**Background**

We sell radio-controlled toys. Beginners ask for a small quadcopter that they can fly indoors without hurting furniture, walls or the aircraft. We need a palm-sized toy quadcopter with guarded propellers, ready to fly. The 2.4 GHz handset and the USB charging lead are separate articles.

**Goals**

- Hover for 0.13 h (just under 8 minutes) on 9.5 W, from one 3.7 V rechargeable cell.
- Give a thrust of at least 1.3 times the flying weight.
- Hold height without help from the pilot, and obey the handset at 80 m.
- Keep flat walls and a flat palm off the turning blades.
- Let the user change a broken propeller with a small screwdriver, without opening the body.
- Show at a glance which end is the nose. The nose should suggest a camera, though none is fitted.
- Have a body in two colours that cannot wear off, and one power button that a finger can find on top.

**Constraints**

- Volume: 200,000 a year.
- Size: at most 105 mm wide, 95 mm long and 42 mm high, guards included.
- Flying mass: at most 45 g.
- A horizontal knock of 15 N on any guard, from any side, must leave no permanent bend. Nor may a thumb pressing on the back with 20 N.
- The cell is taken out for charging. It must be out of reach without a tool, and its cover must shed no small loose parts.
- Use is indoors and dry, on carpet and hard floors.
- The maker is a toy moulder with hand assembly. A mould may have one side action at most, and assembly may need no tools beyond hand presses, soldering irons and screwdrivers.

**Design reasoning**

Heights are in mm from the floor. The nose points to -y.

**1. What each rotor must lift**

I aim at 33 g, but the pieces add up to 38 g: frame 9.7, shell, back and lenses 3, guards 4.3, motors 7.2, propellers 1.2, board and small parts 4, cell and door 9. All flight figures use 38 g, so each rotor carries 9.5 g in hover. The hard load cases are the 15 N knock on a guard and the 20 N thumb.

**2. Four 32 mm propellers round a narrow waist**

The rotor axes stand at x ±27.6 and y ±22.6. With guards of 19.9 radius this gives 95 by 85 mm.

- *40 mm propellers* would need guards of about 48 mm. Two of them side by side in the allowed 105 mm leave a waist of 9 mm. The bay's neck alone is 15.2 mm wide inside its walls, so the hull would reach into the ducts.
- *28 mm propellers* at the same speed give (28/32)⁴ = 0.59 of the thrust. Spun faster to make up for it, they take about 32/28 = 1.14 times the hover power.

Propellers on one diagonal turn alike and the other two turn the opposite way, so their torques cancel.

**3. Motors that drive the propellers directly**

A gear stage pays when it turns a larger propeller, and there is no room for one. Brushless motors need six switches each, 24 in all; brushed motors need four in all. I take coreless brushed motors, 6 by 15 mm, 19,000 rpm per volt and 0.55 ohm.

My estimate for a propeller is 8.25 g for 0.4 mN·m at 30,000 rpm.

| | Hover | Full throttle |
|---|---|---|
| Speed | 32,000 rpm | 39,800 rpm |
| Torque needed | 0.46 mN·m | 0.70 mN·m |
| Current per motor | 1 A | 1.5 A |
| Total thrust | 38 g | 4 × 8.25 × (39.8/30)² = 58 g |

The motor is rated at 0.65 mN·m, so full throttle is for short climbs only. The controller limits each motor to 2.1 A, about 1 mN·m. The motor's own bushes carry the propeller.

**4. One frame from hull to motor cups**

Separate arms would put each knock through a joint: 15 N × 17 mm from rotor axis to hull side = 0.26 N·m. Instead one ABS moulding forms the hull, deck, cell bay, lower rings, spokes and cups.

- The cups reach the floor and serve as feet. The battery door's rails stay 4.8 mm above it.
- Each cup's bore widens from 5.9 to 6.04 mm, so it grips the can at the foot. An O-ring with a 0.8 mm cord sits in the 0.6 mm gap at the mouth and holds the can where the bore comes out wide.
- The inner spoke is 3.5 mm wide with a 1.4 mm channel for two 0.6 mm leads, which leaves full walls of about 1 mm. A keel below it carries landings into the hull's side.
- In hover a motor takes 2.2 W and gives 1.5 W. The rest is heat, and three windows at the cup's foot let some air reach the motor.

**5. Guards that come off one at a time**

A ring and star moulded onto the frame would lock the propeller in, so each guard is a separate piece. It is polycarbonate, which yields at about 60 MPa: a knock from the side stresses it to about 50 MPa, and ABS would yield at 40. Three screws per guard would add 1.6 million screws a year. Two rigid toes under loops and one screw do the job. With the screw out, the guard slides 1.5 mm outward and lifts.

The nearest rib stands 1.6 mm outside the blade tips, and the star clears the hub by 1.6 mm.

**6. Shell, coloured back and button**

Paint wears off, so the back is its own orange ABS moulding in a window of the white shell. Two pairs of beams cross the window and carry its screws. A rib under its nose comes down on a bar after 0.2 mm when a thumb presses there.

The power button is a tongue of the shell, freed by a slot. Its pin stands 0.05 mm above a switch with 0.2 mm of travel. A post under the board takes the push.

A blue polycarbonate lens at the nose and lights at the tail show the heading. A dark polycarbonate disc suggests the camera.

**7. Cell below, board above**

The 300 mAh pouch pack measures 17 by 32 by 8 mm and lies under the middle, so it hardly shifts the balance. The flight time asked for needs 0.13 h × 2.8 A = 364 mAh. Such a cell is a fifth larger, the bay has 0.7 mm to spare in length, and the extra weight would raise the current. With the smaller cell the flight is too short. The pack must deliver at least 364 mAh at 2.8 A, and so be rated higher, in a larger bay. What it and the bars against fingers cost in weight and thrust must be saved elsewhere, and so must 0.4 g that the aircraft already weighs too much for its hover power.

The door has two tongues in front and a captive M1.6 screw behind, in a brass insert because it is opened at every charge. A foam pad is squeezed from 1.5 to 1 mm and gives if the cell swells.

**8. Board, leads and radio**

- The 0.8 mm FR4 board stands on posts, with three screws and a peg.
- Foam round the barometer keeps the downwash off it.
- The antenna wire is about 30 mm long, a quarter of the 122 mm wavelength.
- Motor plugs carry 2.5 A against the 2.1 A limit. All four have the same pin-out, so a plug in the wrong socket reverses no motor.
- The cell's plug carries 9 A against 8.4 A with all four motors at their limit. A comb on the deck keeps a pull on its pigtail off the solder.

**9. Making it**

- Frame, shell, back and door: injection-moulded ABS. Only the frame needs a slide, at the nose. Where mould halves shut on each other in frame, shell and back, the faces lean 3.5°, except at the cups' windows.
- Propellers: moulded polypropylene. Guards and lenses: moulded polycarbonate.
- Guards are needed at 3,200 a day over 250 days, one every 18 s in two shifts. Their mould has four cavities, one aircraft's set, so a shot may take 72 s.
- Flight board: etched, placed and reflowed by a board maker. Only the switch, sockets, pigtail and antenna wire are soldered by hand.
- Insulating sheet and foams: die-cut, self-adhesive where they are stuck down.
- Bought: motors, O-rings, cell, switch, connectors, door screw and insert, and thirteen 1.4 × 4 screws of one kind.

**10. Assembly and service**

1. Press the insert and motors into the frame, add the O-rings and lay the leads.
2. Stick down the insulating sheet. Screw on the soldered board and plug in the motors.
3. Test each direction of spin, then press on the propellers.
4. Cement the dummy camera and lay the nose lens in its half seat.
5. Screw the back into the shell, set the shell on and drive four screws from below.
6. Slide each guard inward and drive its screw.
7. Plug in the cell and close the door.

To charge, undo the door screw and unplug the cell. To change a propeller, undo one guard screw.

**11. Check against the brief**

- Size: met, 95 × 85 × 36.4 mm of the 105 × 95 × 42 mm allowed.
- Mass: met at 38 g, against 45 g, by the sum of the pieces; 5 g over my own aim.
- Thrust: 58/38 = 1.5 times the weight; to be tested.
- Hover power: 4 × 1 A × 2.35 V plus the logic makes about 9.5 W for 38 g, with no margin. The pieces come to 38.4 g, which takes (38.4/38)¹·⁵ = 1.016 times as much, about 9.65 W, so **missed** by 0.15 W. Where to save the 0.4 g has to be worked out, and the power tested.
- Flight time: **missed**. 0.3 Ah / 2.8 A = 0.107 h, or 6.4 minutes.
- 15 N on a guard: from the front I estimate 38 MPa, against 40 MPa where the frame's ABS yields; to be tested. From the side about 50 MPa in the slender star and upper ring, where ABS would keep a bend. The guards' polycarbonate yields at about 60 MPa, 60/50 = 1.2 times the stress; they have to be tested with the side knock, and their screw bosses for cracks.
- 20 N on the back: about 32 MPa at its rear end; to be tested.
- Blades kept off flat walls and palms: met, as the guards reach 19.9 mm from the axis and the tips 16 mm, with the star above the blades and the frame's spokes below. A finger can still pass between the spokes and be cut, so the safety that a toy needs is **missed**. Guard and frame need bars close enough to keep a child's finger off the blades from every side; their cost in thrust and weight has to be worked out and made good.
- Propeller change and cell access: met, with one screw each to undo.
- Captive screw: not shown. Its 1.6 mm thread overlaps the door's 1.5 mm hole by 0.05 mm a side, which tolerances can use up. The hole must come closer to the screw's 1.15 mm waist, and its hold be tested.
- Lasting colours, nose marking and button on top: met by mouldings coloured right through, the lens and disc, and a 4.2 mm button inside a 0.95 mm slot.
- Floors: on a hard one it stands on its cups, with 4.7 mm under the door's screw. Take-off from carpet, whose pile can reach the cups' windows, is to be tested.
- Height hold and 80 m of radio: to be tested.
- Volume: to be tested with the moulds' cycle times.
- One side action and hand tools: met, with the frame's single slide and the steps of section 10.

Other weak spots: a fall of 1 m on a hard floor can leave a bend. Flying indoors mustn't hurt the aircraft, so this stays open: drop tests must show which spokes and legs to thicken. The moulds for the cup windows and the guard's legs shut at under 1° and wear there, so they get hardened inserts.

**12. Open cages, a small cell and 0.4 g too much**

The model below still has all three. The open cages hold up its release because a child can be hurt, and the other two because they miss the brief.

design.py (build123d, millimetres) builds the pieces and their assembly, and ends with product, the parts list, where each made piece names the folder of its shop programs. Its other words: bodies: what moves as one, the first standing still; joins: how the copies of a body hold; joints: a tree, each at 0 in the pose drawn; followers: pushed along until they touch; cables: drawn only; order: each copy with the way it comes from, and how far; show: about six seconds of the product at work; limbs: a latch, tab or flap that bends as part of its piece; yearly: how many are made in a year; spec: the ratings, loads, sizes and flows of such a product; drives: what moves each axis; balances: it walks, flies, swims or balances. Part 1 of 2:

FILE: design.py
"""Palm-sized toy quadcopter with four caged propellers. The nose points to -y, the left side to +x."""
import functools
import math

from build123d import *


# ---- Layout
ROTOR_X, ROTOR_Y = 27.6, 22.6
# Each rotor: its centre, the way from there to the body, and the angle of its first blade
ROTORS = {"front left": ((ROTOR_X, -ROTOR_Y), 150, 212), "front right": ((-ROTOR_X, -ROTOR_Y), 30, 29),
          "rear right": ((-ROTOR_X, ROTOR_Y), 330, 212), "rear left": ((ROTOR_X, ROTOR_Y), 210, 29)}
CW, CCW = ("front left", "rear right"), ("front right", "rear left")
CENTRES = [centre for centre, _, _ in ROTORS.values()]
WALL, DRAFT = 1, 0.75
GAP, PLAY = 0.1, 0.2  # between mouldings: on each side of a seat, and where several tolerances add up
LEAN = math.tan(math.radians(DRAFT))
SHUT_OFF = 3.5  # the lean of an opening's edge where one half of the mould shuts on the other
SHUT_LEAN = math.tan(math.radians(SHUT_OFF))
CORNER_R = WALL / 2  # in the frame's inside corners
SEAM_Z, DECK_Z, BELLY_Z = 24, 16, 7
FLOOR_Z = DECK_Z + WALL

# ---- Cage of the frame: lower ring, duct wall, brackets, screw pad, spokes, motor cup
RING_IN, RING_OUT, RING_TOP = 18.4, 19.4, 18.5
RING_MID = (RING_IN + RING_OUT) / 2
DUCT_ARC = 110
LEG_ANGLE = 60
# A leg's features are given along its radius (x) and across it (y); on the two inner legs -y points to the body
BRACKET_Z, BRACKET_BAR, BRACKET_Y = 17.1, 1.1, (-5.4, 4.8)  # the bracket's bar is a full wall
GUARD_SCREW_X, GUARD_PAD_D, GUARD_PAD_Z = 17.4, 3.8, (15.7, 16.9)
CHEEK_X, CHEEK_Y = 16.6, (3.6, 6.5)  # they carry the ring round the back of the outer leg
NOTCH_W = 3.3
SPOKE_W, CHANNEL_W = 3.5, 1.4  # the inner spoke, which carries the leads; full walls beside the channel
OUTER_SPOKE_W, GROOVE_W = 3.3, 1.1  # likewise
CUP_H, CUP_TOP_R, CUP_FOOT_R, CUP_MOUTH_R, CUP_GRIP = 14.7, 4.6, 4, 3.6, 9.3
SPOKE_TOP = [(4, CUP_H), (6.7, CUP_H), (8.7, 16.4), (RING_MID, 18.3)]
SPOKE_UNDER = [(RING_MID, 16.05), (9.8, 14), (7.6, 11.4), (3.7, 7)]
CHANNEL_FLOOR = [(4.7, 9.6), (6.9, 12.3), (9.3, 15), (RING_IN, FLOOR_Z)]
KEEL_W, KEEL = 1.8, [(RING_OUT + 2, 16.4), (RING_OUT + 2, 12), (RING_IN, 12.7), (15, 12.8), (8.8, 13.2), (8.8, 14), (RING_IN, 16.4)]  # under the inner spoke, into the hull's side
VENT_W, VENT_H = 2.2, 5
LEDGE_R, SLIT_R, SLIT_W = 2.2, 4.4, 1.2  # motor ledge and wire slit

# ---- Guard
GUARD_IN, GUARD_OUT, GUARD_Z, GUARD_TOP = 18.5, 19.9, 26, 28
LEG_OUT, LEG_W, TONGUE_W = 19.6, 8.2, 5.8
RIB_X, RIB_Y, RIB_W = 17.9, 3.35, 1.1
GUARD_BOSS_D, GUARD_BOSS_TOP = 3.1, 19.7  # the boss stays under the blades' path
LUG_X, LUG_Y, LUG_Z, TOE = (17.2, 18.25), (-0.6, 1.6), (15.6, 20.5), 1.2  # a rigid lug, whose toe slides under the bracket
GUARD_SLIDE = 1.5  # away from the body: this frees the toes and clears the shell's lap
TAB_Z, TAB_STEP_Z = 20, 21.8
STAR_BEVEL = 0.7
# Along a spoke of the star: x, top, width, underside; the tip is nearly as deep as the ring that it braces
STAR_ROWS = [(-0.5, 30.3, 3.4, 29), (6, 30, 2.8, 28.7), (12.5, 29.2, 2.1, 27.6), (19, 27.7, 1.2, 26.1)]
HALO_R, HALO_D, HALO_Z = 6.3, 1.2, 29.2

# ---- Motor: coreless 6 x 15, shaft 0.8
MOTOR_D, MOTOR_L, MOTOR_Z, CAP_L = 6, 15, 3.6, 1.6
SHAFT_D, SHAFT_L = 0.8, 5.2
SLIT_PARTING = [(LEDGE_R - 1, MOTOR_Z), (MOTOR_D / 2, MOTOR_Z), (SLIT_R, 8)]  # the mould parts aslant across the wire slit
MOTOR_PRESS, BORE_DRAFT = 0.1, 0.52  # the cup's bore is tightest at the foot of the can
O_RING_BORE, O_RING_CORD, O_RING_Z = 6, 0.8, 13.8  # squeezed by a quarter in the cup's mouth, it holds the can where the bore comes out wide

# ---- Propeller; its z = 0 is the underside of the hub
PROP_Z, PROP_R, HUB_D, HUB_H, HUB_SKIRT = 19.2, 16, 6, 8.2, 5
BORE_D, BORE_L, BORE_BOSS_D = 0.75, 4.6, 2.2  # pressed on the motor's 0.8 shaft
BLADE_T, BLADE_EDGE, CAMBER = 0.85, 0.7, 0.25
TRAIL_Y, TIP_CORNER = -2, 0.9
LEAD_EDGE = [(PROP_R, 1.9), (6.2, 5.1), (1.5, 2.2)]
# Along the blade: x, the height of the trailing edge, y and height of the leading edge
BLADE_ROWS = [(1, 0.6, 3.4, 4.7), (6.2, 1.1, 5.2, 4.7), (11.3, 1.7, 3.9, 3.9), (16.5, 2.3, 2.3, 3.1)]

# ---- Body
NOSE_Y, NOSE_L, TAIL_Y, TAIL_X = -29.2, 4.2, 33, 4.5
SHOULDER_X, SHOULDER_Y, SHOULDER_WALL = 23, 13, 1.2
# Roof of the shell: y, crown, two points (x, z) of the flank, half the width at the seam
ROOF = [(NOSE_Y + NOSE_L, 29.6, 4.4, 29.2, 7.6, 27.6, 8.9), (-22, 30.8, 5.4, 30.2, 8.6, 28.7, 10),
        (-18.5, 31.9, 6.7, 31, 9.6, 29.2, 11.5), (-14, 33.2, 8.5, 31.7, 11.7, 29.2, 14.3),
        (-9, 34.5, 10.8, 31.6, 15.5, 28.5, 19.5), (-5, 35, 12.3, 31.3, 19, 28.1, 24.5),
        (0, 35.2, 13.4, 31.1, 21, 27.8, 27), (5, 35.2, 12, 32, 19, 28.2, 24.5),
        (10, 35.2, 10, 33, 15, 29.4, 19.5), (15, 35, 8, 33.4, 11.8, 30.2, 15.2),
        (20, 34.2, 6, 33.5, 10, 30.4, 12.4), (26, 33.2, 5.3, 32.4, 9, 29.8, 11.3),
        (35, 30.6, 4.4, 30, 7.6, 27.9, 9.6)]
# Where the shell laps over a ring: the radius of its edge, the lap's middle from the way to the body, and its arc;
# each lap ends in a step, not in a feather edge
LAP_FRONT, LAP_REAR, LAP_TOP = (19.2, 3, 43), (18.8, -9.5, 64), 31
# Hull of the frame: y, half the width at the seam, keel, bilge radius
HULL = [(NOSE_Y + NOSE_L, 8.9, 12.2, 4.5), (-22.5, 9.1, 9.4, 4), (-19.5, 9.4, 7, 3), (-16.5, 10.4, 5, 1.5), (17, 10.4, 5, 1.5),
        (20.5, 9.4, 5, 1.5), (26.5, 9.1, 5.3, 2), (30.5, 8.8, 9.5, 3), (35, 8, 16, 3.5)]
HULL_ROOM_X = 7.9
WING_ROOT_X, WING_ROOT_Y = 10.3, 12.7  # the fillet under a wing runs along the hull's side from keel to keel
SIDE_VENT_W, SIDE_VENT_Z = 3, 22.6
TAIL_LIGHT_X, TAIL_LIGHT_W, TAIL_LIGHT_Z = 5.5, 2, 22
# Back panel: half its outline, and its rows: y, crown, crease (x, z), foot of the flank (x, z)
PANEL_EDGE = [(0, -26.1), (3.1, -25), (5.2, -22.6), (7.4, -18.6), (10, -12.2), (12.6, -4.3), (13.6, -0.4), (12.7, 3.1),
              (10.1, 10), (8.7, 14.6), (7.6, 17.4), (5.8, 19), (3, 19.6), (0, 19.7)]
PANEL = [(-28, 28.3, 6.5, 26.4, 8.5, 24.6), (-23, 31.2, 7.3, 28.6, 9.5, 26.3), (-17, 33.7, 8.5, 30.7, 11.5, 27.8),
         (-9, 35.6, 9.5, 33, 14, 29.2), (0, 36.4, 9.8, 34, 16, 29.4), (8, 36.2, 9.2, 34.2, 14, 29.9),
         (15, 35.4, 8.6, 33.2, 11.5, 30.3), (22, 34, 8.2, 32.5, 10.5, 30.2)]
WINDOW_Z = (29.2, 34)  # the height of the window's rim at its front and rear ends
GATE_TAB_W, GATE_TAB_Z = 3.5, 31.6  # a tab under the panel's rear edge takes the gate, whose vestige lies free below the shell's wall
BAR_Z, BAR_W = 26.5, 4  # bar that carries the nose's boss across the window
BEAM_TOP, BEAM_W, BEAM_GAP = 29.3, 1.45, 2.9  # a pair of beams and a seat under each boss of the back panel
PANEL_SCREWS, PANEL_PILOT_TOP = [(0, -8.2), (0, 12)], 34.3
PANEL_REST_W = 2.4  # a rib under the panel's nose comes down on the bar, over the nose's boss, when a thumb presses there
BUTTON_Y, BUTTON_R, BUTTON_NECK, BUTTON_ROOT, BUTTON_SLOT, BUTTON_Z = 23.8, 2.1, 2.5, 28.4, 0.95, 30.5  # a slot wide enough for a steel blade
BUTTON_UNDER = [(24, 32.3), (25, 32.35), (27.4, 31.85), (BUTTON_ROOT, 31.3)]  # y, underside: the tongue's neck is thinner than its root, and so takes more of the bend
PUSH_Y, PUSH_D, PUSH_GAP = 22.55, 1.5, 0.05  # the pin under the button stands clear of the switch, and the tongue is too soft to hold even the highest switch shut

# ---- Nose
LENS_D = 3.1
LENS_NECK_D, LENS_NECK_L, LENS_FLANGE_D, LENS_FLANGE_L = 2.2, 1.6, 3.2, 0.7
CAMERA_AT, CAMERA_TILT, CAMERA_D, CAMERA_H = (0, -26.9, 16.7), 16, 6.2, 1.3
CAMERA_STEM_D, CAMERA_STEM_L, CAMERA_PAD_Y, CAMERA_PAD_Z = 3.6, 2, -24.9, 20

# ---- Screws: 1.4 x 4 thread-forming
SCREW_D, SCREW_L, HEAD_D, HEAD_H, PILOT_D, CLEAR_D, BOSS_D = 1.4, 4, 2.7, 1.15, 1.1, 1.6, 3
SHELL_SCREWS, SHELL_PILOT_TOPS = [(0, -20), (18, 0), (-18, 0), (0, 30)], (26.3, 27.5, 27.5, 28.8)
POST_D, WELL_D, SPIGOT = 5, 3.2, 0.5
TIE_W = 4  # webs join the tail's post to the hull behind it and to the bay's wall before it

# ---- Flight board and what stands on it
BOARD_Z, BOARD_T, BOARD_X, BOARD_Y, BOARD_DUCT_R, BOARD_CORNER = 21.2, 0.8, 13, (-25.2, 26), 20.2, 1
BOARD_TOP = BOARD_Z + BOARD_T
POST_X, POST_Y = 6.2, 13.5
BOARD_SCREWS = [(-POST_X, -POST_Y), (POST_X, -POST_Y), (-POST_X, POST_Y)]
BOARD_REST, BOARD_PEG_D = (POST_X, POST_Y), 1.4
TAIL_POST_D = 1.8  # under the switch, it carries the push on the button
BOSS_HOLE_D = 3.6
SOCKET_X, SOCKET_Y = 9.5, 3
# Molex Pico-EZmate 78171 and 78172, 2.5 A on AWG 28: pitch, width, back and front from the footprint's origin, floor, mated height
EZMATE = dict(pitch=1.2, width=4.2, back=2, front=2.5, floor=0.3, height=1.55)
PIGTAIL_X, PIGTAIL_Y, PIGTAIL_HOLE = (1.6, 3.8), 11.8, 1.1  # where the cell socket's two leads are soldered through the board
SWITCH_SIZE, PLUNGER_D, SWITCH_H, SWITCH_TRAVEL = (4.5, 4.5, 3), 2.5, 7, 0.2  # E-Switch TL3305C
BARO_AT, FOAM_SIZE, FOAM_WINDOW = (-3.8, 8), (6.4, 5.8, 1.5), (3.4, 2.8, 1.5)  # a collar round the barometer and a lid on it keep the downwash off
ANTENNA_AT = (-4.5, -20)

# ---- Cell and its bay
CELL, CELL_Y = (17, 32, 8), -0.3  # lithium-polymer pouch 801730, 30 long, with its protection board folded on the rear end
CELL_Z = DECK_Z - CELL[2]
# BT2.0, the keyed plug of one-cell quadcopters, 9 A: pitch, width, thickness, length of the socket, its mouth's depth, the plug's head
BT2 = dict(pitch=2, width=6, thick=3.2, length=5.5, mouth=3, head=4.5)
INLET_X, INLET_Z = 3.6, 11
BAY_X, BAY_NECK_X, BAY_Y = 8.9, 7.6, (-16.6, 16.1, 26.2)
STOP_X = 6.9  # ribs behind the cell
DECK_WINDOW, DECK_BRIDGE, SHEET_SIZE = (14, 20), 6.4, (16, 22, 0.2)
SPRUE_HOLE_D = 3.3  # the frame is gated on the bridge across the window, and the sprue is drilled out
PIGTAIL_WAY, PIGTAIL_NOTCH = (1.2, 6.6), (2, 5.8)  # from x to x: the openings in deck and rear wall, in which the pigtail folds
COMB_Y, COMB_TOP, COMB_SLOT = (15.4, 16.4), 19, 1.15  # its slots pinch the pigtail, and keep a pull off the solder
DOOR_LAP, EAR_X, EAR_Y, EAR_W, RAIL_W, RAIL_H = 0.7, 10.8, 10, 7, 1.3, 1.2
DOOR_TONGUE_X, DOOR_TONGUE_L, DOOR_TONGUE_T, DOOR_TONGUE_TAPER = (3.8, 6.8), 1.7, 1, 0.7
SILL_X, SILL_L, SILL_Z = 8, 2.9, 5.8
DOOR_LIP_Y, DOOR_LIP_H = (20, 24), 1.5
DOOR_SCREW_AT, DOOR_BOSS_D, INSERT_D, INSERT_L = (-2.6, 23.6), 5, 2.6, 3  # brass insert M1.6 x 3
INSERT_HOLE_D = 2.5  # under the crests of the insert's knurl, which bite into it
# Captive screw M1.6 x 4: it is turned through the door's narrow hole once, and then spins there on its waist
DOOR_SCREW_D, DOOR_SCREW_L, DOOR_HEAD_D, DOOR_HEAD_H, WAIST_D, WAIST_L, DOOR_HOLE_D = 1.6, 4, 3.2, 1.3, 1.15, 1.3, 1.5
PAD_SIZE, SHEET_CORNER = (12, 10, 1.5), 0.8  # the pad is squeezed by a third, and gives when the cell swells
WIRE_D, LEAD_D, ANTENNA_D = 0.6, 1.3, 0.5  # thin-wall AWG 28 to the motors, AWG 22 in the pigtail


def outline(plane, points):
    """A sketch of straight lines on a plane."""
    with BuildSketch(plane) as sketch:
        with BuildLine():
            Polyline(*points, close=True)
        make_face()
    return sketch.sketch


def turned(profile, arc=360):
    """A profile (r, z) revolved about z; an arc lies evenly about +x."""
    with BuildPart() as part:
        revolve(outline(Plane.XZ.rotated((0, 0, -arc / 2 if arc < 360 else 180)), profile), Axis.Z, arc)
    return part.part


def peg(d, root, tip):
    """A round boss or core pin of diameter d at its tip, with draft."""
    return turned([(0, root), (d / 2 + abs(tip - root) * LEAN, root), (d / 2, tip), (0, tip)])


def post(d, tip):
    """A round post on the deck, of diameter d at its tip, with draft and a fillet at its root."""
    foot = d / 2 + (tip - FLOOR_Z) * LEAN
    with BuildPart() as part:
        with BuildSketch(Plane.XZ) as section:
            Polygon((0, DECK_Z), (foot + WALL, DECK_Z), (foot + WALL, FLOOR_Z), (foot, FLOOR_Z), (d / 2, tip), (0, tip), align=None)
            fillet(section.vertices().sort_by_distance((foot, FLOOR_Z))[0], CORNER_R)
        revolve(axis=Axis.Z)
    return part.part


def drafted(points, root, tip, angle=DRAFT):
    """A plan outline at height root that runs to height tip and narrows by the draft."""
    with BuildPart() as part:
        extrude(outline(Plane.XY.offset(root), points), abs(tip - root), dir=(0, 0, math.copysign(1, tip - root)), taper=0)
        draft(part.faces().filter_by(Plane.XY, reverse=True), Plane((0, 0, root), z_dir=(0, 0, tip - root)), angle)
    return part.part


def oblong(x0, x1, y0, y1):
    return [(x0, y0), (x1, y0), (x1, y1), (x0, y1)]


def both_sides(half):
    """A closed plan outline from its +x half."""
    return half + [(-x, y) for x, y in reversed(half) if x]


def faired(rows, count, grade=1):
    """So many rows on curves that pass through the given ones and never overshoot them; a grade over 1 crowds them toward the first."""
    steps = [math.hypot(b[0] - a[0], max(abs(v - u) for u, v in zip(a[1:], b[1:]))) for a, b in zip(rows, rows[1:])]
    rates = [[(v - u) / h for u, v in zip(a, b)] for a, b, h in zip(rows, rows[1:], steps)]
    slopes = [rates[0], *([2 * p * q / (p + q) if p * q > 0 else 0 for p, q in zip(a, b)] for a, b in zip(rates, rates[1:])), rates[-1]]
    out = []
    for i in range(count):
        s, k = sum(steps) * (0.3 * i / (count - 1) + 0.7 * (i / (count - 1)) ** grade), 0
        while k < len(steps) - 1 and s > steps[k]:
            s, k = s - steps[k], k + 1
        t, h = s / steps[k], steps[k]
        out.append([(1 + 2 * t) * (1 - t) ** 2 * a + t * (1 - t) ** 2 * h * p + t * t * (3 - 2 * t) * b + t * t * (t - 1) * h * q
                    for a, b, p, q in zip(rows[k], rows[k + 1], slopes[k], slopes[k + 1])])
    for _ in range(2):
        out[1:-1] = [[(u + 2 * v + w) / 4 for u, v, w in zip(*three)] for three in zip(out, out[1:], out[2:])]
    return out


def nose_rings(wall):
    """Stations of the rounded nose: y, how full its plan is there, and how far along it they lie."""
    *turns, last = (math.radians(a) for a in range(8, 73, 8))
    along = lambda t: (1 - math.cos(t)) / (1 - math.cos(last))
    return [(NOSE_Y + wall + (NOSE_L - wall) * along(t), math.sin(t) / math.sin(last), along(t)) for t in turns]


def roof_section(y, crown, x1, z1, x2, z2, half, foot):
    flank = [(half, 0), (x2, z2), (x1, z1)]
    points = [Vector(x, y, SEAM_Z + z) for x, z in both_sides(flank + [(0, crown)])]
    lean = min(0.04 + half / crown * 0.02, 0.1)
    ways = [Vector(-lean, 0, 1).normalized(), Vector(-lean, 0, -1).normalized()]
    curve = Edge.make_spline(points, ways, scale=False)
    arch = Edge.make_spline([curve @ (k / 16) for k in range(17)], [w * curve.length / 16 for w in ways], parameters=list(range(17)), scale=False)
    return Wire([arch, *Wire.make_polygon([points[-1], (-half, y, foot), (half, y, foot), points[0]], close=False).edges()])


@functools.cache
def roof(wall=0):
    """The shell's outer body, or with a wall the room inside it."""
    rows = [(y, crown - SEAM_Z - wall * 1.05, x1 - wall * 0.25, z1 - SEAM_Z - wall * 1.05, x2 - wall * 0.7, z2 - SEAM_Z - wall * (0.6 + half / 40), half - wall)
            for y, crown, x1, z1, x2, z2, half in ROOF]
    nose = [(y, *(full * size for size in rows[0][1:])) for y, full, _ in nose_rings(wall)]
    return Solid.make_loft([roof_section(*row, SEAM_Z - 1 - wall) for row in faired(nose + rows, 38, 2)])


def hull_section(y, half, depth, bilge, top):
    slope = LEAN * 1.4
    corners = [(half + (top - SEAM_Z) * slope, top), (half - depth * slope, SEAM_Z - depth)]
    with BuildLine() as line:
        points = [(x, y, z) for x, z in both_sides(corners)]
        FilletPolyline(*points, radius=bilge)
        Line(points[-1], points[0])
    return line.wire()


@functools.cache
def hull(wall=0):
    """The frame's boat-shaped body, or with a wall the room inside it."""
    rows = [(y, min(half - wall, HULL_ROOM_X) if wall else half, SEAM_Z - keel - wall * 1.9, max(bilge - wall * 0.3, 1)) for y, half, keel, bilge in HULL]
    _, half, depth, bilge = rows[0]
    chin = [(y, half * full, depth * (0.25 * full + 0.75 * along), bilge * (0.25 * full + 0.75 * along) * 1.2) for y, full, along in nose_rings(wall * 1.3)]
    return Solid.make_loft([hull_section(*row, SEAM_Z + 1 + wall) for row in faired(chin + rows, 44, 2)])


def body_plan(wall=0):
    """Seen from above: the flat ends of the shoulders and the chamfered tail."""
    return both_sides([(SHOULDER_X - wall, NOSE_Y - 3), (SHOULDER_X - wall, SHOULDER_Y - wall * 0.4), (TAIL_X - wall * 0.4, TAIL_Y - wall)])


def cage_place(name):
    centre, inward, _ = ROTORS[name]
    return Location((*centre, 0), inward)


def camera_place():
    return Location(CAMERA_AT, (90, 0, 0))


def camera_plane():
    """The back of the dummy camera's disc, which looks a little down from its level stem."""
    return Plane.XY.rotated((CAMERA_TILT, 0, 0))


def lens_place():
    return Location((0, NOSE_Y, SEAM_Z), (90, 0, 90))


def lens_seat():
    """The bore in the seam that holds the nose lens by its neck."""
    return lens_place() * turned([(0, 1.2), (LENS_NECK_D / 2 + GAP, 1), (LENS_NECK_D / 2 + GAP, -LENS_NECK_L + GAP), (LENS_FLANGE_D / 2 + GAP, -LENS_NECK_L + GAP),
                                  (LENS_FLANGE_D / 2 + GAP, -LENS_NECK_L - LENS_FLANGE_L - GAP), (0, -LENS_NECK_L - LENS_FLANGE_L - GAP)])


def camera_seat(reach=3):
    """Spot face and bore for the dummy camera."""
    with BuildPart() as part:
        with BuildSketch(camera_plane()):
            Circle(CAMERA_D / 2 + GAP)
        extrude(amount=reach, dir=(0, 0, 1))
        add(turned(oblong(0, CAMERA_STEM_D / 2 + GAP, -CAMERA_STEM_L - 0.7, 1)))
    return camera_place() * part.part


def slab(points, bottom, top):
    """A low plan outline between two heights, without draft."""
    with BuildPart() as part:
        extrude(outline(Plane.XY.offset(bottom), points), top - bottom, dir=(0, 0, 1))
    return part.part


def at_inner_legs(shape):
    """A leg's feature on each of the two legs beside the duct wall."""
    one = Rot(0, 0, LEG_ANGLE) * shape
    return [one, one.mirror(Plane.XZ)]


def at_outer_leg(shape):
    return Rot(0, 0, 180) * shape


def leg_window(play=0):
    """What a guard's leg takes up above the lower ring, seen along the radius."""
    leg, rise = LEG_W / 2 + play, (GUARD_Z - RING_TOP) * LEAN
    with BuildPart() as part:
        extrude(outline(Plane.YZ.offset(CHEEK_X), both_sides([(leg + rise, GUARD_Z), (leg, RING_TOP)])), 4.5, dir=(1, 0, 0))
    return part.part


def tongue_window(play=0):
    """What the outer leg's tongue takes up in the lower ring; it is notched over the screw's pad."""
    tongue, notch, foot = TONGUE_W / 2 + play, GUARD_BOSS_D / 2 + GAP - play, DECK_Z - play * 10
    half = [(tongue, RING_TOP), (tongue - 0.04, foot), (notch, foot), (notch, GUARD_PAD_Z[1])]
    with BuildPart() as part:
        extrude(outline(Plane.YZ.offset(CHEEK_X), both_sides(half)), 4.5, dir=(1, 0, 0))
        add(turned(oblong(0, RING_IN - play * 1.5, DECK_Z - 2, RING_TOP + 1)), mode=Mode.SUBTRACT)
    return part.part


def across(profile, width, narrower):
    """A profile (r, z) on a spoke's middle plane, with draft: width at the ring's top, narrowing downward."""
    with BuildPart() as part:
        extrude(outline(Plane.XZ, profile), width, both=True)
        half = [(width / 2 + narrower * (z - RING_TOP), z) for z in (SEAM_Z + 2, -1)]
        extrude(outline(Plane.YZ, both_sides(half)), GUARD_OUT + 2, dir=(1, 0, 0), mode=Mode.INTERSECT)
    return part.part


@functools.cache
def channel():
    """The open groove of an outer spoke."""
    return across([*CHANNEL_FLOOR, (RING_IN, RING_TOP + 1), (CHANNEL_FLOOR[0][0], RING_TOP + 1)], GROOVE_W, LEAN)


@functools.cache
def wire_way():
    """On the inner spoke: the groove runs on through the cup's wall and through the duct wall."""
    with BuildPart() as part:
        add(across([*SLIT_PARTING, (SLIT_R, CHANNEL_FLOOR[0][1] - 0.4), *CHANNEL_FLOOR[1:], (GUARD_OUT + 1, FLOOR_Z),
                    (GUARD_OUT + 1, RING_TOP + 1), (LEDGE_R - 1, RING_TOP + 1)], CHANNEL_W, LEAN))
        add(across(oblong(RING_IN - 0.5, GUARD_OUT + 1, RING_TOP, SEAM_Z + 1), NOTCH_W, LEAN))
    return part.part


@functools.cache
def motor_bore():
    top = MOTOR_Z + CUP_GRIP
    grip = lambda z: ((MOTOR_D - MOTOR_PRESS) / 2 + (z - MOTOR_Z - CAP_L) * math.tan(math.radians(BORE_DRAFT)), z)
    return turned([(0, MOTOR_Z), grip(MOTOR_Z), grip(top), (CUP_MOUTH_R - 0.01, top + 0.4), (CUP_MOUTH_R + 0.01, CUP_H - 0.5),
                   (CUP_MOUTH_R + 0.2, CUP_H), (CUP_MOUTH_R + 0.22, CUP_H + 1), (0, CUP_H + 1)])


@functools.cache
def cup_vents():
    """The hollow foot of a cup, its three arched windows, and the wire slit's lower end."""
    with BuildPart() as part:
        add(turned([(0, -1), (MOTOR_D / 2 + 0.05, -1), (MOTOR_D / 2 - 0.1, MOTOR_Z - WALL), (LEDGE_R, MOTOR_Z - WALL), (LEDGE_R, MOTOR_Z), (0, MOTOR_Z)]))
        with BuildSketch(Plane.YZ.offset(LEDGE_R - 0.5)) as arch:
            Polygon(*both_sides([(VENT_W / 2 + 0.1, -1), (VENT_W / 2, VENT_H)]), align=None)
            fillet(arch.vertices().group_by(Axis.Y)[-1], 0.8)
        window = extrude(amount=3, mode=Mode.PRIVATE)
        with PolarLocations(0, 3, LEG_ANGLE):
            add(window)
        add(across([*SLIT_PARTING, (SLIT_R, -1), (LEDGE_R - 1, -1)], SLIT_W - 2 * (RING_TOP - SLIT_PARTING[-1][1]) * LEAN, -LEAN))
    return part.part


def bracket():
    """A loop inside the ring. The guard's lug drops into its slot and slides toward the body, until the toe lies under the loop's end."""
    inward, aside = GUARD_SLIDE * math.cos(math.radians(LEG_ANGLE)), GUARD_SLIDE * math.sin(math.radians(LEG_ANGLE))
    x, near, far = LUG_X[0] - inward - 0.15, LUG_Y[0] - GAP, LUG_Y[1] + aside + 0.15
    bar = x - BRACKET_BAR
    with BuildPart() as part:
        add(slab([(RING_IN - 0.4, BRACKET_Y[0]), (bar, near - BRACKET_BAR), (bar, far + 0.6), (RING_IN - 0.2, BRACKET_Y[1]), (RING_MID, 0)], BRACKET_Z, RING_TOP))
        add(slab(oblong(x, RING_OUT, near, far), BRACKET_Z - 1, RING_TOP), mode=Mode.SUBTRACT)
        chamfer(part.faces().sort_by(Axis.Z)[-1].edges().filter_by(Axis.Y).sort_by(Axis.X)[1], 0.3)
    return part.part


def boss_fork():
    """The room between the cheeks, into which the guard's boss slides."""
    half = GUARD_BOSS_D / 2 + GAP
    return slab(oblong(GUARD_SCREW_X - GUARD_PAD_D / 2 - 0.3, GUARD_OUT, -half, half), GUARD_PAD_Z[1], RING_TOP + 1)


def screw_pad():
    """Behind the outer leg: the pad for the guard's screw, between two cheeks that blend into the ring."""
    blend = math.sqrt(RING_MID ** 2 - CHEEK_Y[1] ** 2) - 0.3
    with BuildPart() as part:
        add(slab([(CHEEK_X, -CHEEK_Y[0]), (blend, -CHEEK_Y[1]), (RING_IN + 0.2, -CHEEK_Y[0]), (RING_IN + 0.2, CHEEK_Y[0]), (blend, CHEEK_Y[1]), (CHEEK_X, CHEEK_Y[0])], GUARD_PAD_Z[0], RING_TOP))
        with Locations((GUARD_SCREW_X, 0, GUARD_PAD_Z[0])):
            Cylinder(GUARD_PAD_D / 2, GUARD_PAD_Z[1] - GUARD_PAD_Z[0], align=(Align.CENTER, Align.CENTER, Align.MIN))
        with Locations((GUARD_SCREW_X, 0, RING_TOP)):
            Hole(CLEAR_D / 2)
    return part.part


def keel():
    """The rib that deepens the inner spoke toward its root, and carries a landing into the hull's side."""
    with BuildPart() as part:
        extrude(outline(Plane.XZ, KEEL), KEEL_W, both=True)
        extrude(outline(Plane.YZ, both_sides([(KEEL_W / 2 + (z - DECK_Z) * LEAN, z) for z in (RING_TOP, 0)])), RING_OUT + 3, dir=(1, 0, 0), mode=Mode.INTERSECT)
    return part.part


def spoke_root(edge):
    """Is it an upright edge in which a spoke's side meets the ring or the cup?"""
    middle = edge.center()
    aside = min(abs(middle.rotate(Axis.Z, angle).Y) for angle in (0, 120, 240) if middle.rotate(Axis.Z, angle).X > 0)
    return abs((edge % 0.5).Z) > 0.95 and edge.length > WALL and OUTER_SPOKE_W / 2 - PLAY < aside < SPOKE_W / 2


@functools.cache
def cage():
    """One lower ring with its duct wall, brackets, screw pad, spokes and motor cup; +x points to the body."""
    band = lambda top: [(RING_IN, DECK_Z), (RING_OUT, DECK_Z), (RING_OUT + (top - DECK_Z) * LEAN, top), (RING_IN + (top - DECK_Z) * LEAN, top)]
    with BuildPart() as part:
        add(turned(band(RING_TOP)).rotate(Axis.Z, 90))
        add(turned(band(SEAM_Z), DUCT_ARC))
        add(at_inner_legs(leg_window(GAP)), mode=Mode.SUBTRACT)
        add([*at_inner_legs(bracket()), at_outer_leg(screw_pad())])
        add([at_outer_leg(tongue_window(GAP)), at_outer_leg(boss_fork())], mode=Mode.SUBTRACT)
        add(turned([(0, 0), (CUP_FOOT_R - 0.3, 0), (CUP_FOOT_R, 0.3), (CUP_TOP_R, CUP_H), (0, CUP_H)]))
        add(across(SPOKE_TOP + SPOKE_UNDER, SPOKE_W, LEAN))
        with PolarLocations(0, 2, 120, 240):
            add(across(SPOKE_TOP + SPOKE_UNDER, OUTER_SPOKE_W, LEAN))
        fillet(part.edges().filter_by(spoke_root), CORNER_R)
        add(keel())
        with PolarLocations(0, 2, 120, 240):
            add(channel(), mode=Mode.SUBTRACT)
        add([motor_bore(), cup_vents()], mode=Mode.SUBTRACT)
    return part.part


def duct_cores(radius, bottom, lean=0):
    """A cone in each of the four ducts."""
    core = turned([(0, bottom), (radius, bottom), (radius + 14 * lean, bottom + 14), (0, bottom + 14)])
    return [Location((*centre, 0), 0 if centre[0] < 0 else 180) * core for centre in CENTRES]


def bay_plan(grow=0):
    front, shoulder, rear = BAY_Y
    return both_sides([(BAY_X + grow, front - grow), (BAY_X + grow, shoulder + grow * 0.4), (BAY_NECK_X + grow, shoulder + 3 + grow * 0.2), (BAY_NECK_X + grow, rear + grow)])


def comb():
    """Three teeth on the deck, between which the pigtail's leads are pressed; the outer one is tied to the board's post."""
    (inner, outer), half = PIGTAIL_X, COMB_SLOT / 2
    teeth = [oblong(inner - half - WALL, inner - half, *COMB_Y), oblong(inner + half, outer - half, *COMB_Y),
             [(outer + half, COMB_Y[1]), (outer + half, COMB_Y[0] - 0.4), (POST_X - 0.8, POST_Y), (POST_X + 0.4, POST_Y), (outer + half + WALL, COMB_Y[1])]]
    return [slab(tooth, DECK_Z, COMB_TOP) for tooth in teeth]


@functools.cache
def frame_room():
    """The inside of the frame above its deck, less the posts that stand in it."""
    with BuildPart() as wings:
        add(drafted(oblong(SHOULDER_WALL - SHOULDER_X, SHOULDER_X - SHOULDER_WALL, -ROTOR_Y, ROTOR_Y), SEAM_Z + 2, FLOOR_Z))
        add(duct_cores(RING_OUT + 0.25, DECK_Z, -LEAN), mode=Mode.SUBTRACT)
        fillet(wings.edges().filter_by(lambda e: e.center().Z < SEAM_Z and abs(e.center().Y) < ROTOR_Y - WALL), CORNER_R)
    with BuildPart() as part:
        add(hull(WALL))
        add(drafted(body_plan(WALL), SEAM_Z + 3, BELLY_Z + WALL), mode=Mode.INTERSECT)
        add(drafted(oblong(-12, 12, BAY_Y[0] - WALL - 0.35, BAY_Y[2] + WALL + 0.35), 0, FLOOR_Z), mode=Mode.SUBTRACT)
        add(wings.part)
        add(drafted(oblong(-CAMERA_D / 2, CAMERA_D / 2, NOSE_Y - 1, CAMERA_PAD_Y), BELLY_Z, CAMERA_PAD_Z), mode=Mode.SUBTRACT)
        for x, y in SHELL_SCREWS:
            add(Pos(x, y) * (post(POST_D, BOARD_Z) if x else peg(POST_D, BELLY_Z, BOARD_Z)), mode=Mode.SUBTRACT)
        for end, top in ((TAIL_Y + 1, BOARD_Z - SPIGOT), (BAY_Y[2], FLOOR_Z)):
            add(drafted(oblong(-TIE_W / 2, TIE_W / 2, SHELL_SCREWS[-1][1], end), BELLY_Z, top), mode=Mode.SUBTRACT)
        with Locations(*BOARD_SCREWS, BOARD_REST):
            add(post(BOSS_D, BOARD_Z), mode=Mode.SUBTRACT)
        with Locations((0, PUSH_Y)):
            add(post(TAIL_POST_D, BOARD_Z), mode=Mode.SUBTRACT)
        add(comb(), mode=Mode.SUBTRACT)
        with Locations(BOARD_REST):
            add(turned([(0, BOARD_Z - 1), (BOARD_PEG_D / 2, BOARD_Z - 1), (BOARD_PEG_D / 2, BOARD_TOP), (BOARD_PEG_D / 2 - 0.3, BOARD_TOP + 0.5), (0, BOARD_TOP + 0.5)]), mode=Mode.SUBTRACT)
    return part.part


@functools.cache
def bay():
    """The cell's bay, less the ribs behind the cell and the boss for the door's screw."""
    x, y = DOOR_SCREW_AT
    with BuildPart() as part:
        add(drafted(bay_plan((DECK_Z - SILL_Z + 1) * LEAN + 0.02), SILL_Z - 1, DECK_Z))
        fillet(part.edges().filter_by(lambda e: e.center().Z > SILL_Z), CORNER_R)
        for side in (1, -1):
            add(drafted(oblong(side * STOP_X, side * (BAY_X + 1), BAY_Y[1], BAY_Y[1] + 1.1), DECK_Z, BELLY_Z + 1), mode=Mode.SUBTRACT)
        add(Pos(x, y) * peg(DOOR_BOSS_D, DECK_Z, BELLY_Z), mode=Mode.SUBTRACT)
        add(drafted(oblong(x - 1.8, x + 1.8, y, BAY_Y[2] + 1), DECK_Z, BELLY_Z), mode=Mode.SUBTRACT)
    return part.part


def bay_notches():
    """Two notches in the bay's front wall, down to the sill, for the door's tongues; and the pigtail's way through deck and rear wall."""
    front, _, rear = BAY_Y
    notch = lambda plan, floor: drafted(plan, floor, FLOOR_Z + 1, -SHUT_OFF)
    notches = [notch(oblong(side * (DOOR_TONGUE_X[0] - PLAY), side * (DOOR_TONGUE_X[1] + PLAY), front - DOOR_TONGUE_L - PLAY, front), BELLY_Z - GAP) for side in (1, -1)]
    return notches + [notch(oblong(*PIGTAIL_WAY, COMB_Y[1] + PLAY, rear - PLAY), DECK_Z - WALL),
                      notch(oblong(*PIGTAIL_NOTCH, rear - GAP, rear + WALL + 0.3), INLET_Z - LEAD_D)]


def frame_pins():
    """What the mould's upper half forms besides the room: seats of the shell's bosses, pilot holes, vents, tail lights, the bay's notches."""
    seat = turned([(0, BOARD_Z - SPIGOT), (BOSS_D / 2 + GAP, BOARD_Z - SPIGOT), (BOSS_D / 2 + GAP, BOARD_Z - 0.2), (BOSS_D / 2 + GAP + 0.3, BOARD_Z + 0.1), (0, BOARD_Z + 0.1)])
    pilot = turned([(0, FLOOR_Z), (PILOT_D / 2, FLOOR_Z), (PILOT_D / 2, BOARD_Z - 0.2), (PILOT_D / 2 + 0.3, BOARD_Z + 0.1), (0, BOARD_Z + 0.1)])
    notches = [drafted(oblong(side * (SHOULDER_X - 2), side * (SHOULDER_X + 1), -SIDE_VENT_W / 2, SIDE_VENT_W / 2), SEAM_Z + 1, SIDE_VENT_Z, SHUT_OFF) for side in (1, -1)]
    notches += [drafted(oblong(side * TAIL_LIGHT_X - TAIL_LIGHT_W / 2, side * TAIL_LIGHT_X + TAIL_LIGHT_W / 2, TAIL_Y - 5, TAIL_Y + 1), SEAM_Z + 1, TAIL_LIGHT_Z, SHUT_OFF) for side in (1, -1)]
    return [Pos(*at) * seat for at in SHELL_SCREWS] + [Pos(*at) * pilot for at in BOARD_SCREWS] + notches + [lens_seat()] + bay_notches()


def frame_pockets():
    """What the mould's lower half forms: the cell bay with the deck's windows, the insert's hole, and the screw wells."""
    seat, insert = BOARD_Z - SPIGOT - WALL, INSERT_HOLE_D / 2
    well = turned([(0, 0), (WELL_D / 2 + seat * LEAN, 0), (WELL_D / 2, seat), (CLEAR_D / 2, seat), (CLEAR_D / 2, seat + WALL), (0, seat + WALL)])
    hole = turned([(0, BELLY_Z), (insert + 0.2, BELLY_Z), (insert, BELLY_Z + 0.3), (insert, BELLY_Z + INSERT_L), (insert - 0.1, FLOOR_Z), (0, FLOOR_Z)])
    with BuildPart() as part:
        add(bay())
        for side in (1, -1):
            add(slab(oblong(-DECK_WINDOW[0] / 2, DECK_WINDOW[0] / 2, side * DECK_BRIDGE / 2, side * DECK_WINDOW[1] / 2), DECK_Z, FLOOR_Z))
        add(Pos(*DOOR_SCREW_AT) * hole)
    return [part.part] + [Pos(*at) * well for at in SHELL_SCREWS]


@functools.cache
def frame_outside():
    """The hull, the sill under its chin, its wings between the ducts, and the four cages."""
    front = BAY_Y[0]
    with BuildPart() as part:
        add(hull())
        add(Pos(0, 0, SEAM_Z) * drafted(body_plan(), 0, BELLY_Z - SEAM_Z), mode=Mode.INTERSECT)
        add(slab(oblong(-WING_ROOT_X - 2, WING_ROOT_X + 2, -WING_ROOT_Y, WING_ROOT_Y), DECK_Z, FLOOR_Z))
        fillet([part.edges().sort_by_distance((side * WING_ROOT_X, 0, DECK_Z))[0] for side in (1, -1)], CORNER_R)
        for side in (1, -1):
            sill = [(front, SILL_Z), (front - SILL_L + 0.8, SILL_Z), (front - SILL_L, BELLY_Z), (front - SILL_L, BELLY_Z + 1.5), (front, BELLY_Z + 1.5)]
            extrude(outline(Plane.YZ.offset(side * (DOOR_TONGUE_X[0] - WALL)), sill), SILL_X - DOOR_TONGUE_X[0] + WALL, dir=(side, 0, 0))
        add(drafted(oblong(-SHOULDER_X, SHOULDER_X, -SHOULDER_Y - 4, SHOULDER_Y + 4), SEAM_Z, DECK_Z))
        add(duct_cores(RING_MID, DECK_Z), mode=Mode.SUBTRACT)
        with Locations(*map(cage_place, ROTORS)):
            add(cage())
    return part.part


@functools.cache
def make_frame():
    """Lower frame: hull, deck, cell bay, posts, and four cages with the motor cups."""
    with BuildPart() as part:
        add(frame_outside())
        add(frame_room(), mode=Mode.SUBTRACT)
        with Locations(*map(cage_place, ROTORS)):
            add(wire_way(), mode=Mode.SUBTRACT)
        add(frame_pins() + [camera_seat()], mode=Mode.SUBTRACT)
        add(frame_pockets(), mode=Mode.SUBTRACT)
        with Locations((0, 0, FLOOR_Z)):
            Hole(SPRUE_HOLE_D / 2, WALL)
    return part.part


@functools.cache
def make_guard():
    """Top ring with its star, three ribbed legs, and the skirt that closes the duct wall; +x points to the body.
    The inner legs hook under the frame's brackets and the outer one is screwed, so a guard fits one way only."""
    with BuildPart() as spoke:
        for x, top, width, under in STAR_ROWS:
            with BuildSketch(Plane.YZ.offset(x)):
                half = [(width / 2 - 0.05, under), (width / 2, top - STAR_BEVEL), (width * 0.3, top)]
                Polygon(*both_sides(half), align=None)
        loft()
        mitre = GUARD_OUT * math.tan(math.radians(LEG_ANGLE))
        extrude(outline(Plane.XY.offset(GUARD_Z - 1), [(0, 0), (GUARD_OUT, -mitre), (GUARD_OUT, mitre)]), 7, dir=(0, 0, 1), mode=Mode.INTERSECT)
    with BuildPart() as stays:
        with PolarLocations(0, 3, LEG_ANGLE):
            add(leg_window())
        add(at_outer_leg(tongue_window()))
        add(turned(oblong(RING_IN - 1, GUARD_OUT + 1, SEAM_Z + PLAY, GUARD_Z), DUCT_ARC))
        add(across(oblong(RING_IN - 1, GUARD_OUT + 1, TAB_Z, GUARD_Z - 1), NOTCH_W - 2 * PLAY, LEAN))
        extrude(outline(Plane.XZ, oblong(RING_IN - 2, RING_MID - 0.3, TAB_Z - 1, TAB_STEP_Z)), NOTCH_W, both=True, mode=Mode.SUBTRACT)
    with BuildPart() as rib:
        for z in (RING_TOP, GUARD_Z):
            with BuildSketch(Plane.XY.offset(z)):
                with Locations(((GUARD_IN - RIB_X) / 2 - 0.05, 0)):
                    SlotCenterToCenter(GUARD_IN - RIB_X - 0.1, RIB_W - 2 * (z - RING_TOP) * LEAN)
        loft()
    with BuildPart() as lug:
        (back, face), (near, far), (foot, top), catch = LUG_X, LUG_Y, LUG_Z, BRACKET_Z - GAP
        hook = [(near, RING_TOP), (near, catch), (near - TOE + 0.4, catch), (near - TOE, catch - 0.3), (near - TOE, foot + 0.3), (near - TOE + 0.3, foot),
                (far - 0.3, foot), (far, foot + 0.3), (far, RING_TOP)]
        extrude(outline(Plane.YZ.offset(back), hook), face - back, dir=(1, 0, 0))
        extrude(outline(Plane.XZ.offset(-near), [(back, RING_TOP), (RING_MID, RING_TOP), (RING_MID, top + 1.5), (back, top - 0.8)]), far - near, dir=(0, 1, 0))
    with BuildPart() as boss:
        with BuildSketch(Plane.XY.offset(GUARD_PAD_Z[1])):
            with Locations((GUARD_SCREW_X, 0)):
                Circle(GUARD_BOSS_D / 2)
                Rectangle(RING_MID - GUARD_SCREW_X, GUARD_BOSS_D, align=(Align.MIN, Align.CENTER))
        extrude(amount=GUARD_BOSS_TOP - GUARD_PAD_Z[1])
        add(Pos(GUARD_SCREW_X, 0) * pilot_hole(GUARD_PAD_Z[1], GUARD_BOSS_TOP), mode=Mode.SUBTRACT)
    with BuildPart() as part:
        drop = (GUARD_Z - DECK_Z) * LEAN
        add(turned([(GUARD_IN - drop, DECK_Z), (LEG_OUT - drop, DECK_Z), (LEG_OUT, GUARD_Z), (GUARD_IN, GUARD_Z)]).rotate(Axis.Z, LEG_ANGLE))
        add(stays.part, mode=Mode.INTERSECT)
        add(across([(RING_MID, TAB_Z), (GUARD_OUT - PLAY, TAB_Z), (GUARD_OUT - GAP, GUARD_Z), (RING_MID, GUARD_Z)], NOTCH_W - 2 * PLAY, LEAN))
        add(turned([(GUARD_IN, GUARD_Z), (GUARD_OUT, GUARD_Z), (GUARD_OUT - 0.03, GUARD_TOP - 0.15), (GUARD_OUT - 0.18, GUARD_TOP), (GUARD_IN + 0.04, GUARD_TOP)]))
        with PolarLocations(0, 3, LEG_ANGLE):
            with Locations((RIB_X, RIB_Y), (RIB_X, -RIB_Y)):
                add(rib.part)
        add([*at_inner_legs(lug.part), at_outer_leg(boss.part)])
        with PolarLocations(0, 3):
            add(spoke.part)
        with Locations((0, 0, HALO_Z)):
            Torus(HALO_R, HALO_D / 2)
    return part.part


def blade_sheet(above, below):
    """The twisted, cambered sheet of one blade; above and below: its faces off the camber line, at the edges and in the middle."""
    with BuildPart() as part:
        for x, trail_z, lead_y, lead_z in BLADE_ROWS:
            with BuildSketch(Plane.YZ.offset(x)):
                with BuildLine():
                    trail, lead = Vector(TRAIL_Y - 0.3, trail_z), Vector(lead_y, lead_z)
                    arcs = [ThreePointArc(trail + (0, edge), (trail + lead) / 2 + (0, CAMBER + middle), lead + (0, edge)) for edge, middle in (above, below)]
                    Line(arcs[0] @ 0, arcs[1] @ 0)
                    Line(arcs[0] @ 1, arcs[1] @ 1)
                make_face()
        loft()
    return part.part


def blade_plan():
    with BuildSketch(Plane.XY.offset(-2)) as plan:
        Polygon((LEAD_EDGE[-1][0], TRAIL_Y), (PROP_R, TRAIL_Y), *LEAD_EDGE, align=None)
        fillet(plan.vertices().group_by(Axis.X)[-1], TIP_CORNER)
        fillet(plan.vertices().sort_by(Axis.Y)[-1], 4)
    return plan.sketch


def hub_room():
    """The cored underside of the hub, round the boss, and the bore."""
    skirt, boss, bore = HUB_D / 2 - 0.8, BORE_BOSS_D / 2, BORE_D / 2
    return turned([(0, -1), (skirt, -1), (skirt, 0), (skirt - 0.07, HUB_SKIRT), (boss + 0.07, HUB_SKIRT), (boss, 0), (bore + 0.2, 0), (bore, 0.3), (bore, BORE_L), (0, BORE_L)])


@functools.cache
def make_propeller_ccw():
    """Three blades on a bullet hub; it turns anticlockwise seen from above."""
    with BuildPart() as blade:
        add(blade_sheet((BLADE_EDGE / 2, BLADE_T / 2), (-BLADE_EDGE / 2, -BLADE_T / 2)))
        extrude(blade_plan(), HUB_H + 2, dir=(0, 0, 1), mode=Mode.INTERSECT)
    with BuildPart() as part:
        with BuildSketch(Plane.XZ.rotated((0, 0, -50))):
            with BuildLine():
                shoulder = HUB_D / 2 - HUB_SKIRT * LEAN
                Polyline((0, HUB_H), (0, 0), (HUB_D / 2, 0), (shoulder, HUB_SKIRT + 0.2))
                Spline((shoulder, HUB_SKIRT + 0.2), (0, HUB_H), tangents=[(-LEAN, 1), (-1, 0)])
            make_face()
        revolve(axis=Axis.Z)
        with PolarLocations(0, 3):
            add(blade.part)
        add(hub_room(), mode=Mode.SUBTRACT)
    return part.part


@functools.cache
def make_propeller_cw():
    with BuildPart() as part:
        add(mirror(make_propeller_ccw(), Plane.XZ, mode=Mode.PRIVATE))
    return part.part


def panel_outline(z, grow=-GAP, lean=0):
    """The shield-shaped outline of the back panel, or grown, of its window; with a lean it widens upward from the window's rim."""
    (_, front), (_, rear) = PANEL_EDGE[0], PANEL_EDGE[-1]
    wide = max(x for x, _ in PANEL_EDGE)
    out = lambda y: grow + lean * (z - WINDOW_Z[0] - (WINDOW_Z[1] - WINDOW_Z[0]) * (y - front) / (rear - front))
    points = [(x * (1 + out(y) / wide * 1.3), y + out(y) * (2 * y - front - rear) / (rear - front)) for x, y in both_sides(PANEL_EDGE)]
    with BuildSketch(Plane.XY.offset(z)) as sketch:
        with BuildLine():
            Spline(*points, periodic=True)
        make_face()
    return sketch.sketch


@functools.cache
def panel_window():
    with BuildPart() as part:
        loft([panel_outline(z, 1.5 * GAP, SHUT_LEAN) for z in (BAR_Z + WALL, BAR_Z + 11)], ruled=True)
        add(drafted(oblong(-20, 20, PANEL_SCREWS[0][1] - BEAM_GAP / 2 - BEAM_W - 0.4, TAIL_Y), BAR_Z, BEAM_TOP, SHUT_OFF), mode=Mode.SUBTRACT)
    return part.part


@functools.cache
def button_slot():
    """The keyhole slot that frees the button's tongue."""
    with BuildPart() as part:
        with BuildSketch(Plane.XY.offset(BUTTON_Z)):
            for grow, mode in ((BUTTON_SLOT, Mode.ADD), (0, Mode.SUBTRACT)):
                with Locations((0, BUTTON_Y)):
                    Circle(BUTTON_R + grow, mode=mode)
                    Rectangle(BUTTON_NECK + 2 * grow, BUTTON_ROOT - BUTTON_Y, align=(Align.CENTER, Align.MIN), mode=mode)
        extrude(amount=5)
    return part.part


def button_relief():
    """What thins the tongue's neck from below; its sides run out in the slot."""
    with BuildPart() as part:
        for y, z in BUTTON_UNDER:
            with BuildSketch(Plane.XZ.offset(-y)):
                Polygon(*both_sides([(BUTTON_NECK / 2 + BUTTON_SLOT, z - BUTTON_SLOT), (BUTTON_NECK / 2 + GAP, z)]), align=None)
        loft(ruled=True)
    return part.part


def laps():
    """For each ring: the place of the shell's lap over it, the radius of the lap's edge, and its arc."""
    for name, ((x, y), _, _) in ROTORS.items():
        radius, middle, arc = LAP_FRONT if y < 0 else LAP_REAR
        yield cage_place(name) * Rot(0, 0, middle if x > 0 else -middle), radius, arc

def guard_rooms():
    """Where the guards lie against the shell's edge and pass under its laps."""
    clear, foot = GUARD_OUT + GAP, SEAM_Z - 3
    room = turned([(0, foot), *((clear + (GUARD_TOP - z) * SHUT_LEAN, z) for z in (foot, LAP_TOP)), (0, LAP_TOP)]).rotate(Axis.Z, 180)
    fan = lambda arc: [(x, side * x * math.tan(math.radians(arc / 2))) for x, side in ((SPOKE_W, -1), (GUARD_OUT + 2, -1), (GUARD_OUT + 2, 1), (SPOKE_W, 1))]
    return [place * (room - drafted(fan(arc), GUARD_TOP + PLAY, LAP_TOP + 1, -SHUT_OFF)) for place, _, arc in laps()]


def scallops(wall=0):
    """The cones that hollow the shell's flanks above the rings; with a wall, the backs of the laps."""
    foot = GUARD_TOP + (PLAY if wall else -1)
    cone = lambda r: [(1, foot), (r, foot), (r + 14 * (-LEAN if wall else LEAN), foot + 14), (1, foot + 14)]
    return [place * turned(cone(radius + wall), arc if wall else 180) for place, radius, arc in laps()]


@functools.cache
def shell_outside():
    with BuildPart() as part:
        add(roof())
        add(drafted(body_plan(), SEAM_Z, SEAM_Z + 14), mode=Mode.INTERSECT)
        add(scallops(), mode=Mode.SUBTRACT)
        add([panel_window(), button_slot()], mode=Mode.SUBTRACT)
    return part.part


def shell_pegs(root):
    """The four screw bosses, from their tips up to the height root."""
    return [Pos(*at) * peg(BOSS_D, root, BOARD_Z - SPIGOT) for at in SHELL_SCREWS]


@functools.cache
def shell_room():
    """The inside of the shell, less its bosses, the button's pin and the beams across its window."""
    with BuildPart() as part:
        add(roof(WALL))
        add(drafted(body_plan(WALL), SEAM_Z - 0.5, SEAM_Z + 14), mode=Mode.INTERSECT)
        add(scallops(WALL + 0.15), mode=Mode.SUBTRACT)
        add(button_relief())
        with Locations(SHELL_SCREWS[0]):
            add(drafted(oblong(-15, 15, -BAR_W / 2, BAR_W / 2), BAR_Z + 10, BAR_Z), mode=Mode.SUBTRACT)
        beams = [drafted(oblong(-SHOULDER_X, SHOULDER_X, side * BEAM_GAP / 2, side * (BEAM_GAP / 2 + BEAM_W)), BAR_Z + 10, BAR_Z) for side in (1, -1)]
        seat = drafted(oblong(-BOSS_D, BOSS_D, -BEAM_GAP / 2 - 0.5, BEAM_GAP / 2 + 0.5), BEAM_TOP + 1, BEAM_TOP - WALL)
        with Locations(*PANEL_SCREWS):
            add([*beams, seat], mode=Mode.SUBTRACT)
        add(drafted(oblong(-WALL / 2, WALL / 2, SHELL_SCREWS[-1][1], TAIL_Y), BAR_Z + 10, SEAM_Z + 0.5), mode=Mode.SUBTRACT)
        add(shell_pegs(BAR_Z + 10) + [Pos(0, PUSH_Y) * peg(PUSH_D, BAR_Z + 10, BOARD_TOP + SWITCH_H + PUSH_GAP)], mode=Mode.SUBTRACT)
    return part.part


def pilot_hole(foot, top):
    """A screw's hole in a hanging boss, cored up to the wall."""
    return turned([(0, foot - 0.1), (PILOT_D / 2 + 0.3, foot - 0.1), (PILOT_D / 2, foot + 0.2), (PILOT_D / 2, top), (0, top)])


def shell_holes():
    clear = turned(oblong(0, CLEAR_D / 2, BEAM_TOP - WALL - 0.1, BEAM_TOP))
    return [Pos(*at) * pilot_hole(BOARD_Z - SPIGOT, top) for at, top in zip(SHELL_SCREWS, SHELL_PILOT_TOPS)] + [Pos(*at) * clear for at in PANEL_SCREWS] + [lens_seat()]


@functools.cache
def make_shell():
    """Upper shell: nose, shoulders, tail with the power button, and the window for the back panel."""
    with BuildPart() as part:
        add(shell_outside())
        add(shell_room(), mode=Mode.SUBTRACT)
        add(guard_rooms(), mode=Mode.SUBTRACT)
        add(shell_pegs(SEAM_Z))
        add(shell_holes(), mode=Mode.SUBTRACT)
    return part.part


@functools.cache
def panel_body(wall=0):
    """The back panel's crown between its two creases, and its flanks; with a wall, what lies under it."""
    sections = []
    for y, crown, crease_x, crease_z, foot_x, foot_z in faired(PANEL, 30):
        at = lambda x, z: Vector(x, y, z - wall * 1.1)
        crease_x, foot_x = crease_x - wall * 0.3, foot_x - wall * 0.5
        top = Edge.make_three_point_arc(at(crease_x, crease_z), at(0, crown), at(-crease_x, crease_z))
        rest = [at(-crease_x, crease_z), at(-foot_x, foot_z), at(-foot_x, SEAM_Z - 2), at(foot_x, SEAM_Z - 2), at(foot_x, foot_z), at(crease_x, crease_z)]
        sections.append(Wire([top, *Wire.make_polygon(rest, close=False).edges()]))
    return Solid.make_loft(sections)


@functools.cache
def panel_room():
    with BuildPart() as part:
        add(panel_body(WALL))
        with Locations(*PANEL_SCREWS):
            add(peg(BOSS_D, BAR_Z + 11, BEAM_TOP), mode=Mode.SUBTRACT)
            add(pilot_hole(BEAM_TOP, PANEL_PILOT_TOP))
        with Locations(SHELL_SCREWS[0]):
            add(drafted(oblong(-PANEL_REST_W / 2, PANEL_REST_W / 2, -WALL / 2, WALL / 2), BAR_Z + WALL + PLAY, BAR_Z + 11, -DRAFT), mode=Mode.SUBTRACT)
        rear = PANEL_EDGE[-1][1] - GAP
        add(drafted(oblong(-GATE_TAB_W / 2, GATE_TAB_W / 2, rear - WALL, rear + 2), GATE_TAB_Z, BAR_Z + 11, -SHUT_OFF), mode=Mode.SUBTRACT)
    return part.part


@functools.cache
def make_back_panel():
    with BuildPart() as part:
        add(panel_body())
        extrude(panel_outline(SEAM_Z), 15, dir=(0, 0, 1), mode=Mode.INTERSECT)
        add(panel_room(), mode=Mode.SUBTRACT)
    return part.part


@functools.cache
def make_nose_lens():
    """A dome on a neck; the seam closes round the neck, and the flange keeps it in."""
    with BuildPart() as part:
        with BuildSketch(Plane.XZ):
            with BuildLine():
                back = -LENS_NECK_L - LENS_FLANGE_L
                Polyline((0, LENS_D * 0.45), (0, back), (LENS_FLANGE_D / 2, back), (LENS_FLANGE_D / 2, -LENS_NECK_L), (LENS_NECK_D / 2, -LENS_NECK_L), (LENS_NECK_D / 2, 0), (LENS_D / 2, 0))
                TangentArc((0, LENS_D * 0.45), (LENS_D / 2, 0), tangent=(1, 0))
            make_face()
        revolve(axis=Axis.Z)
    return part.part


@functools.cache
def make_dummy_camera():
    """A dark disc, aslant on a cored stem."""
    with BuildPart() as part:
        stem = CAMERA_STEM_D / 2
        revolve(outline(Plane.XZ, [(stem, 1), (stem, 0.3 - CAMERA_STEM_L), (stem - 0.3, -CAMERA_STEM_L), (stem - WALL, -CAMERA_STEM_L), (stem - WALL - 0.05, 1)]), Axis.Z)
        split(bisect_by=camera_plane(), keep=Keep.BOTTOM)
        with BuildSketch(camera_plane()):
            Circle(CAMERA_D / 2)
        extrude(amount=CAMERA_H, dir=(0, 0, 1))
    return part.part


def door_vents():
    return [drafted(oblong(x - 0.6, x + 0.6, 6.5 * side, 12.5 * side), BELLY_Z + 1, BELLY_Z - 2) for x in (-4.5, -1.5, 1.5, 4.5) for side in (1, -1)]
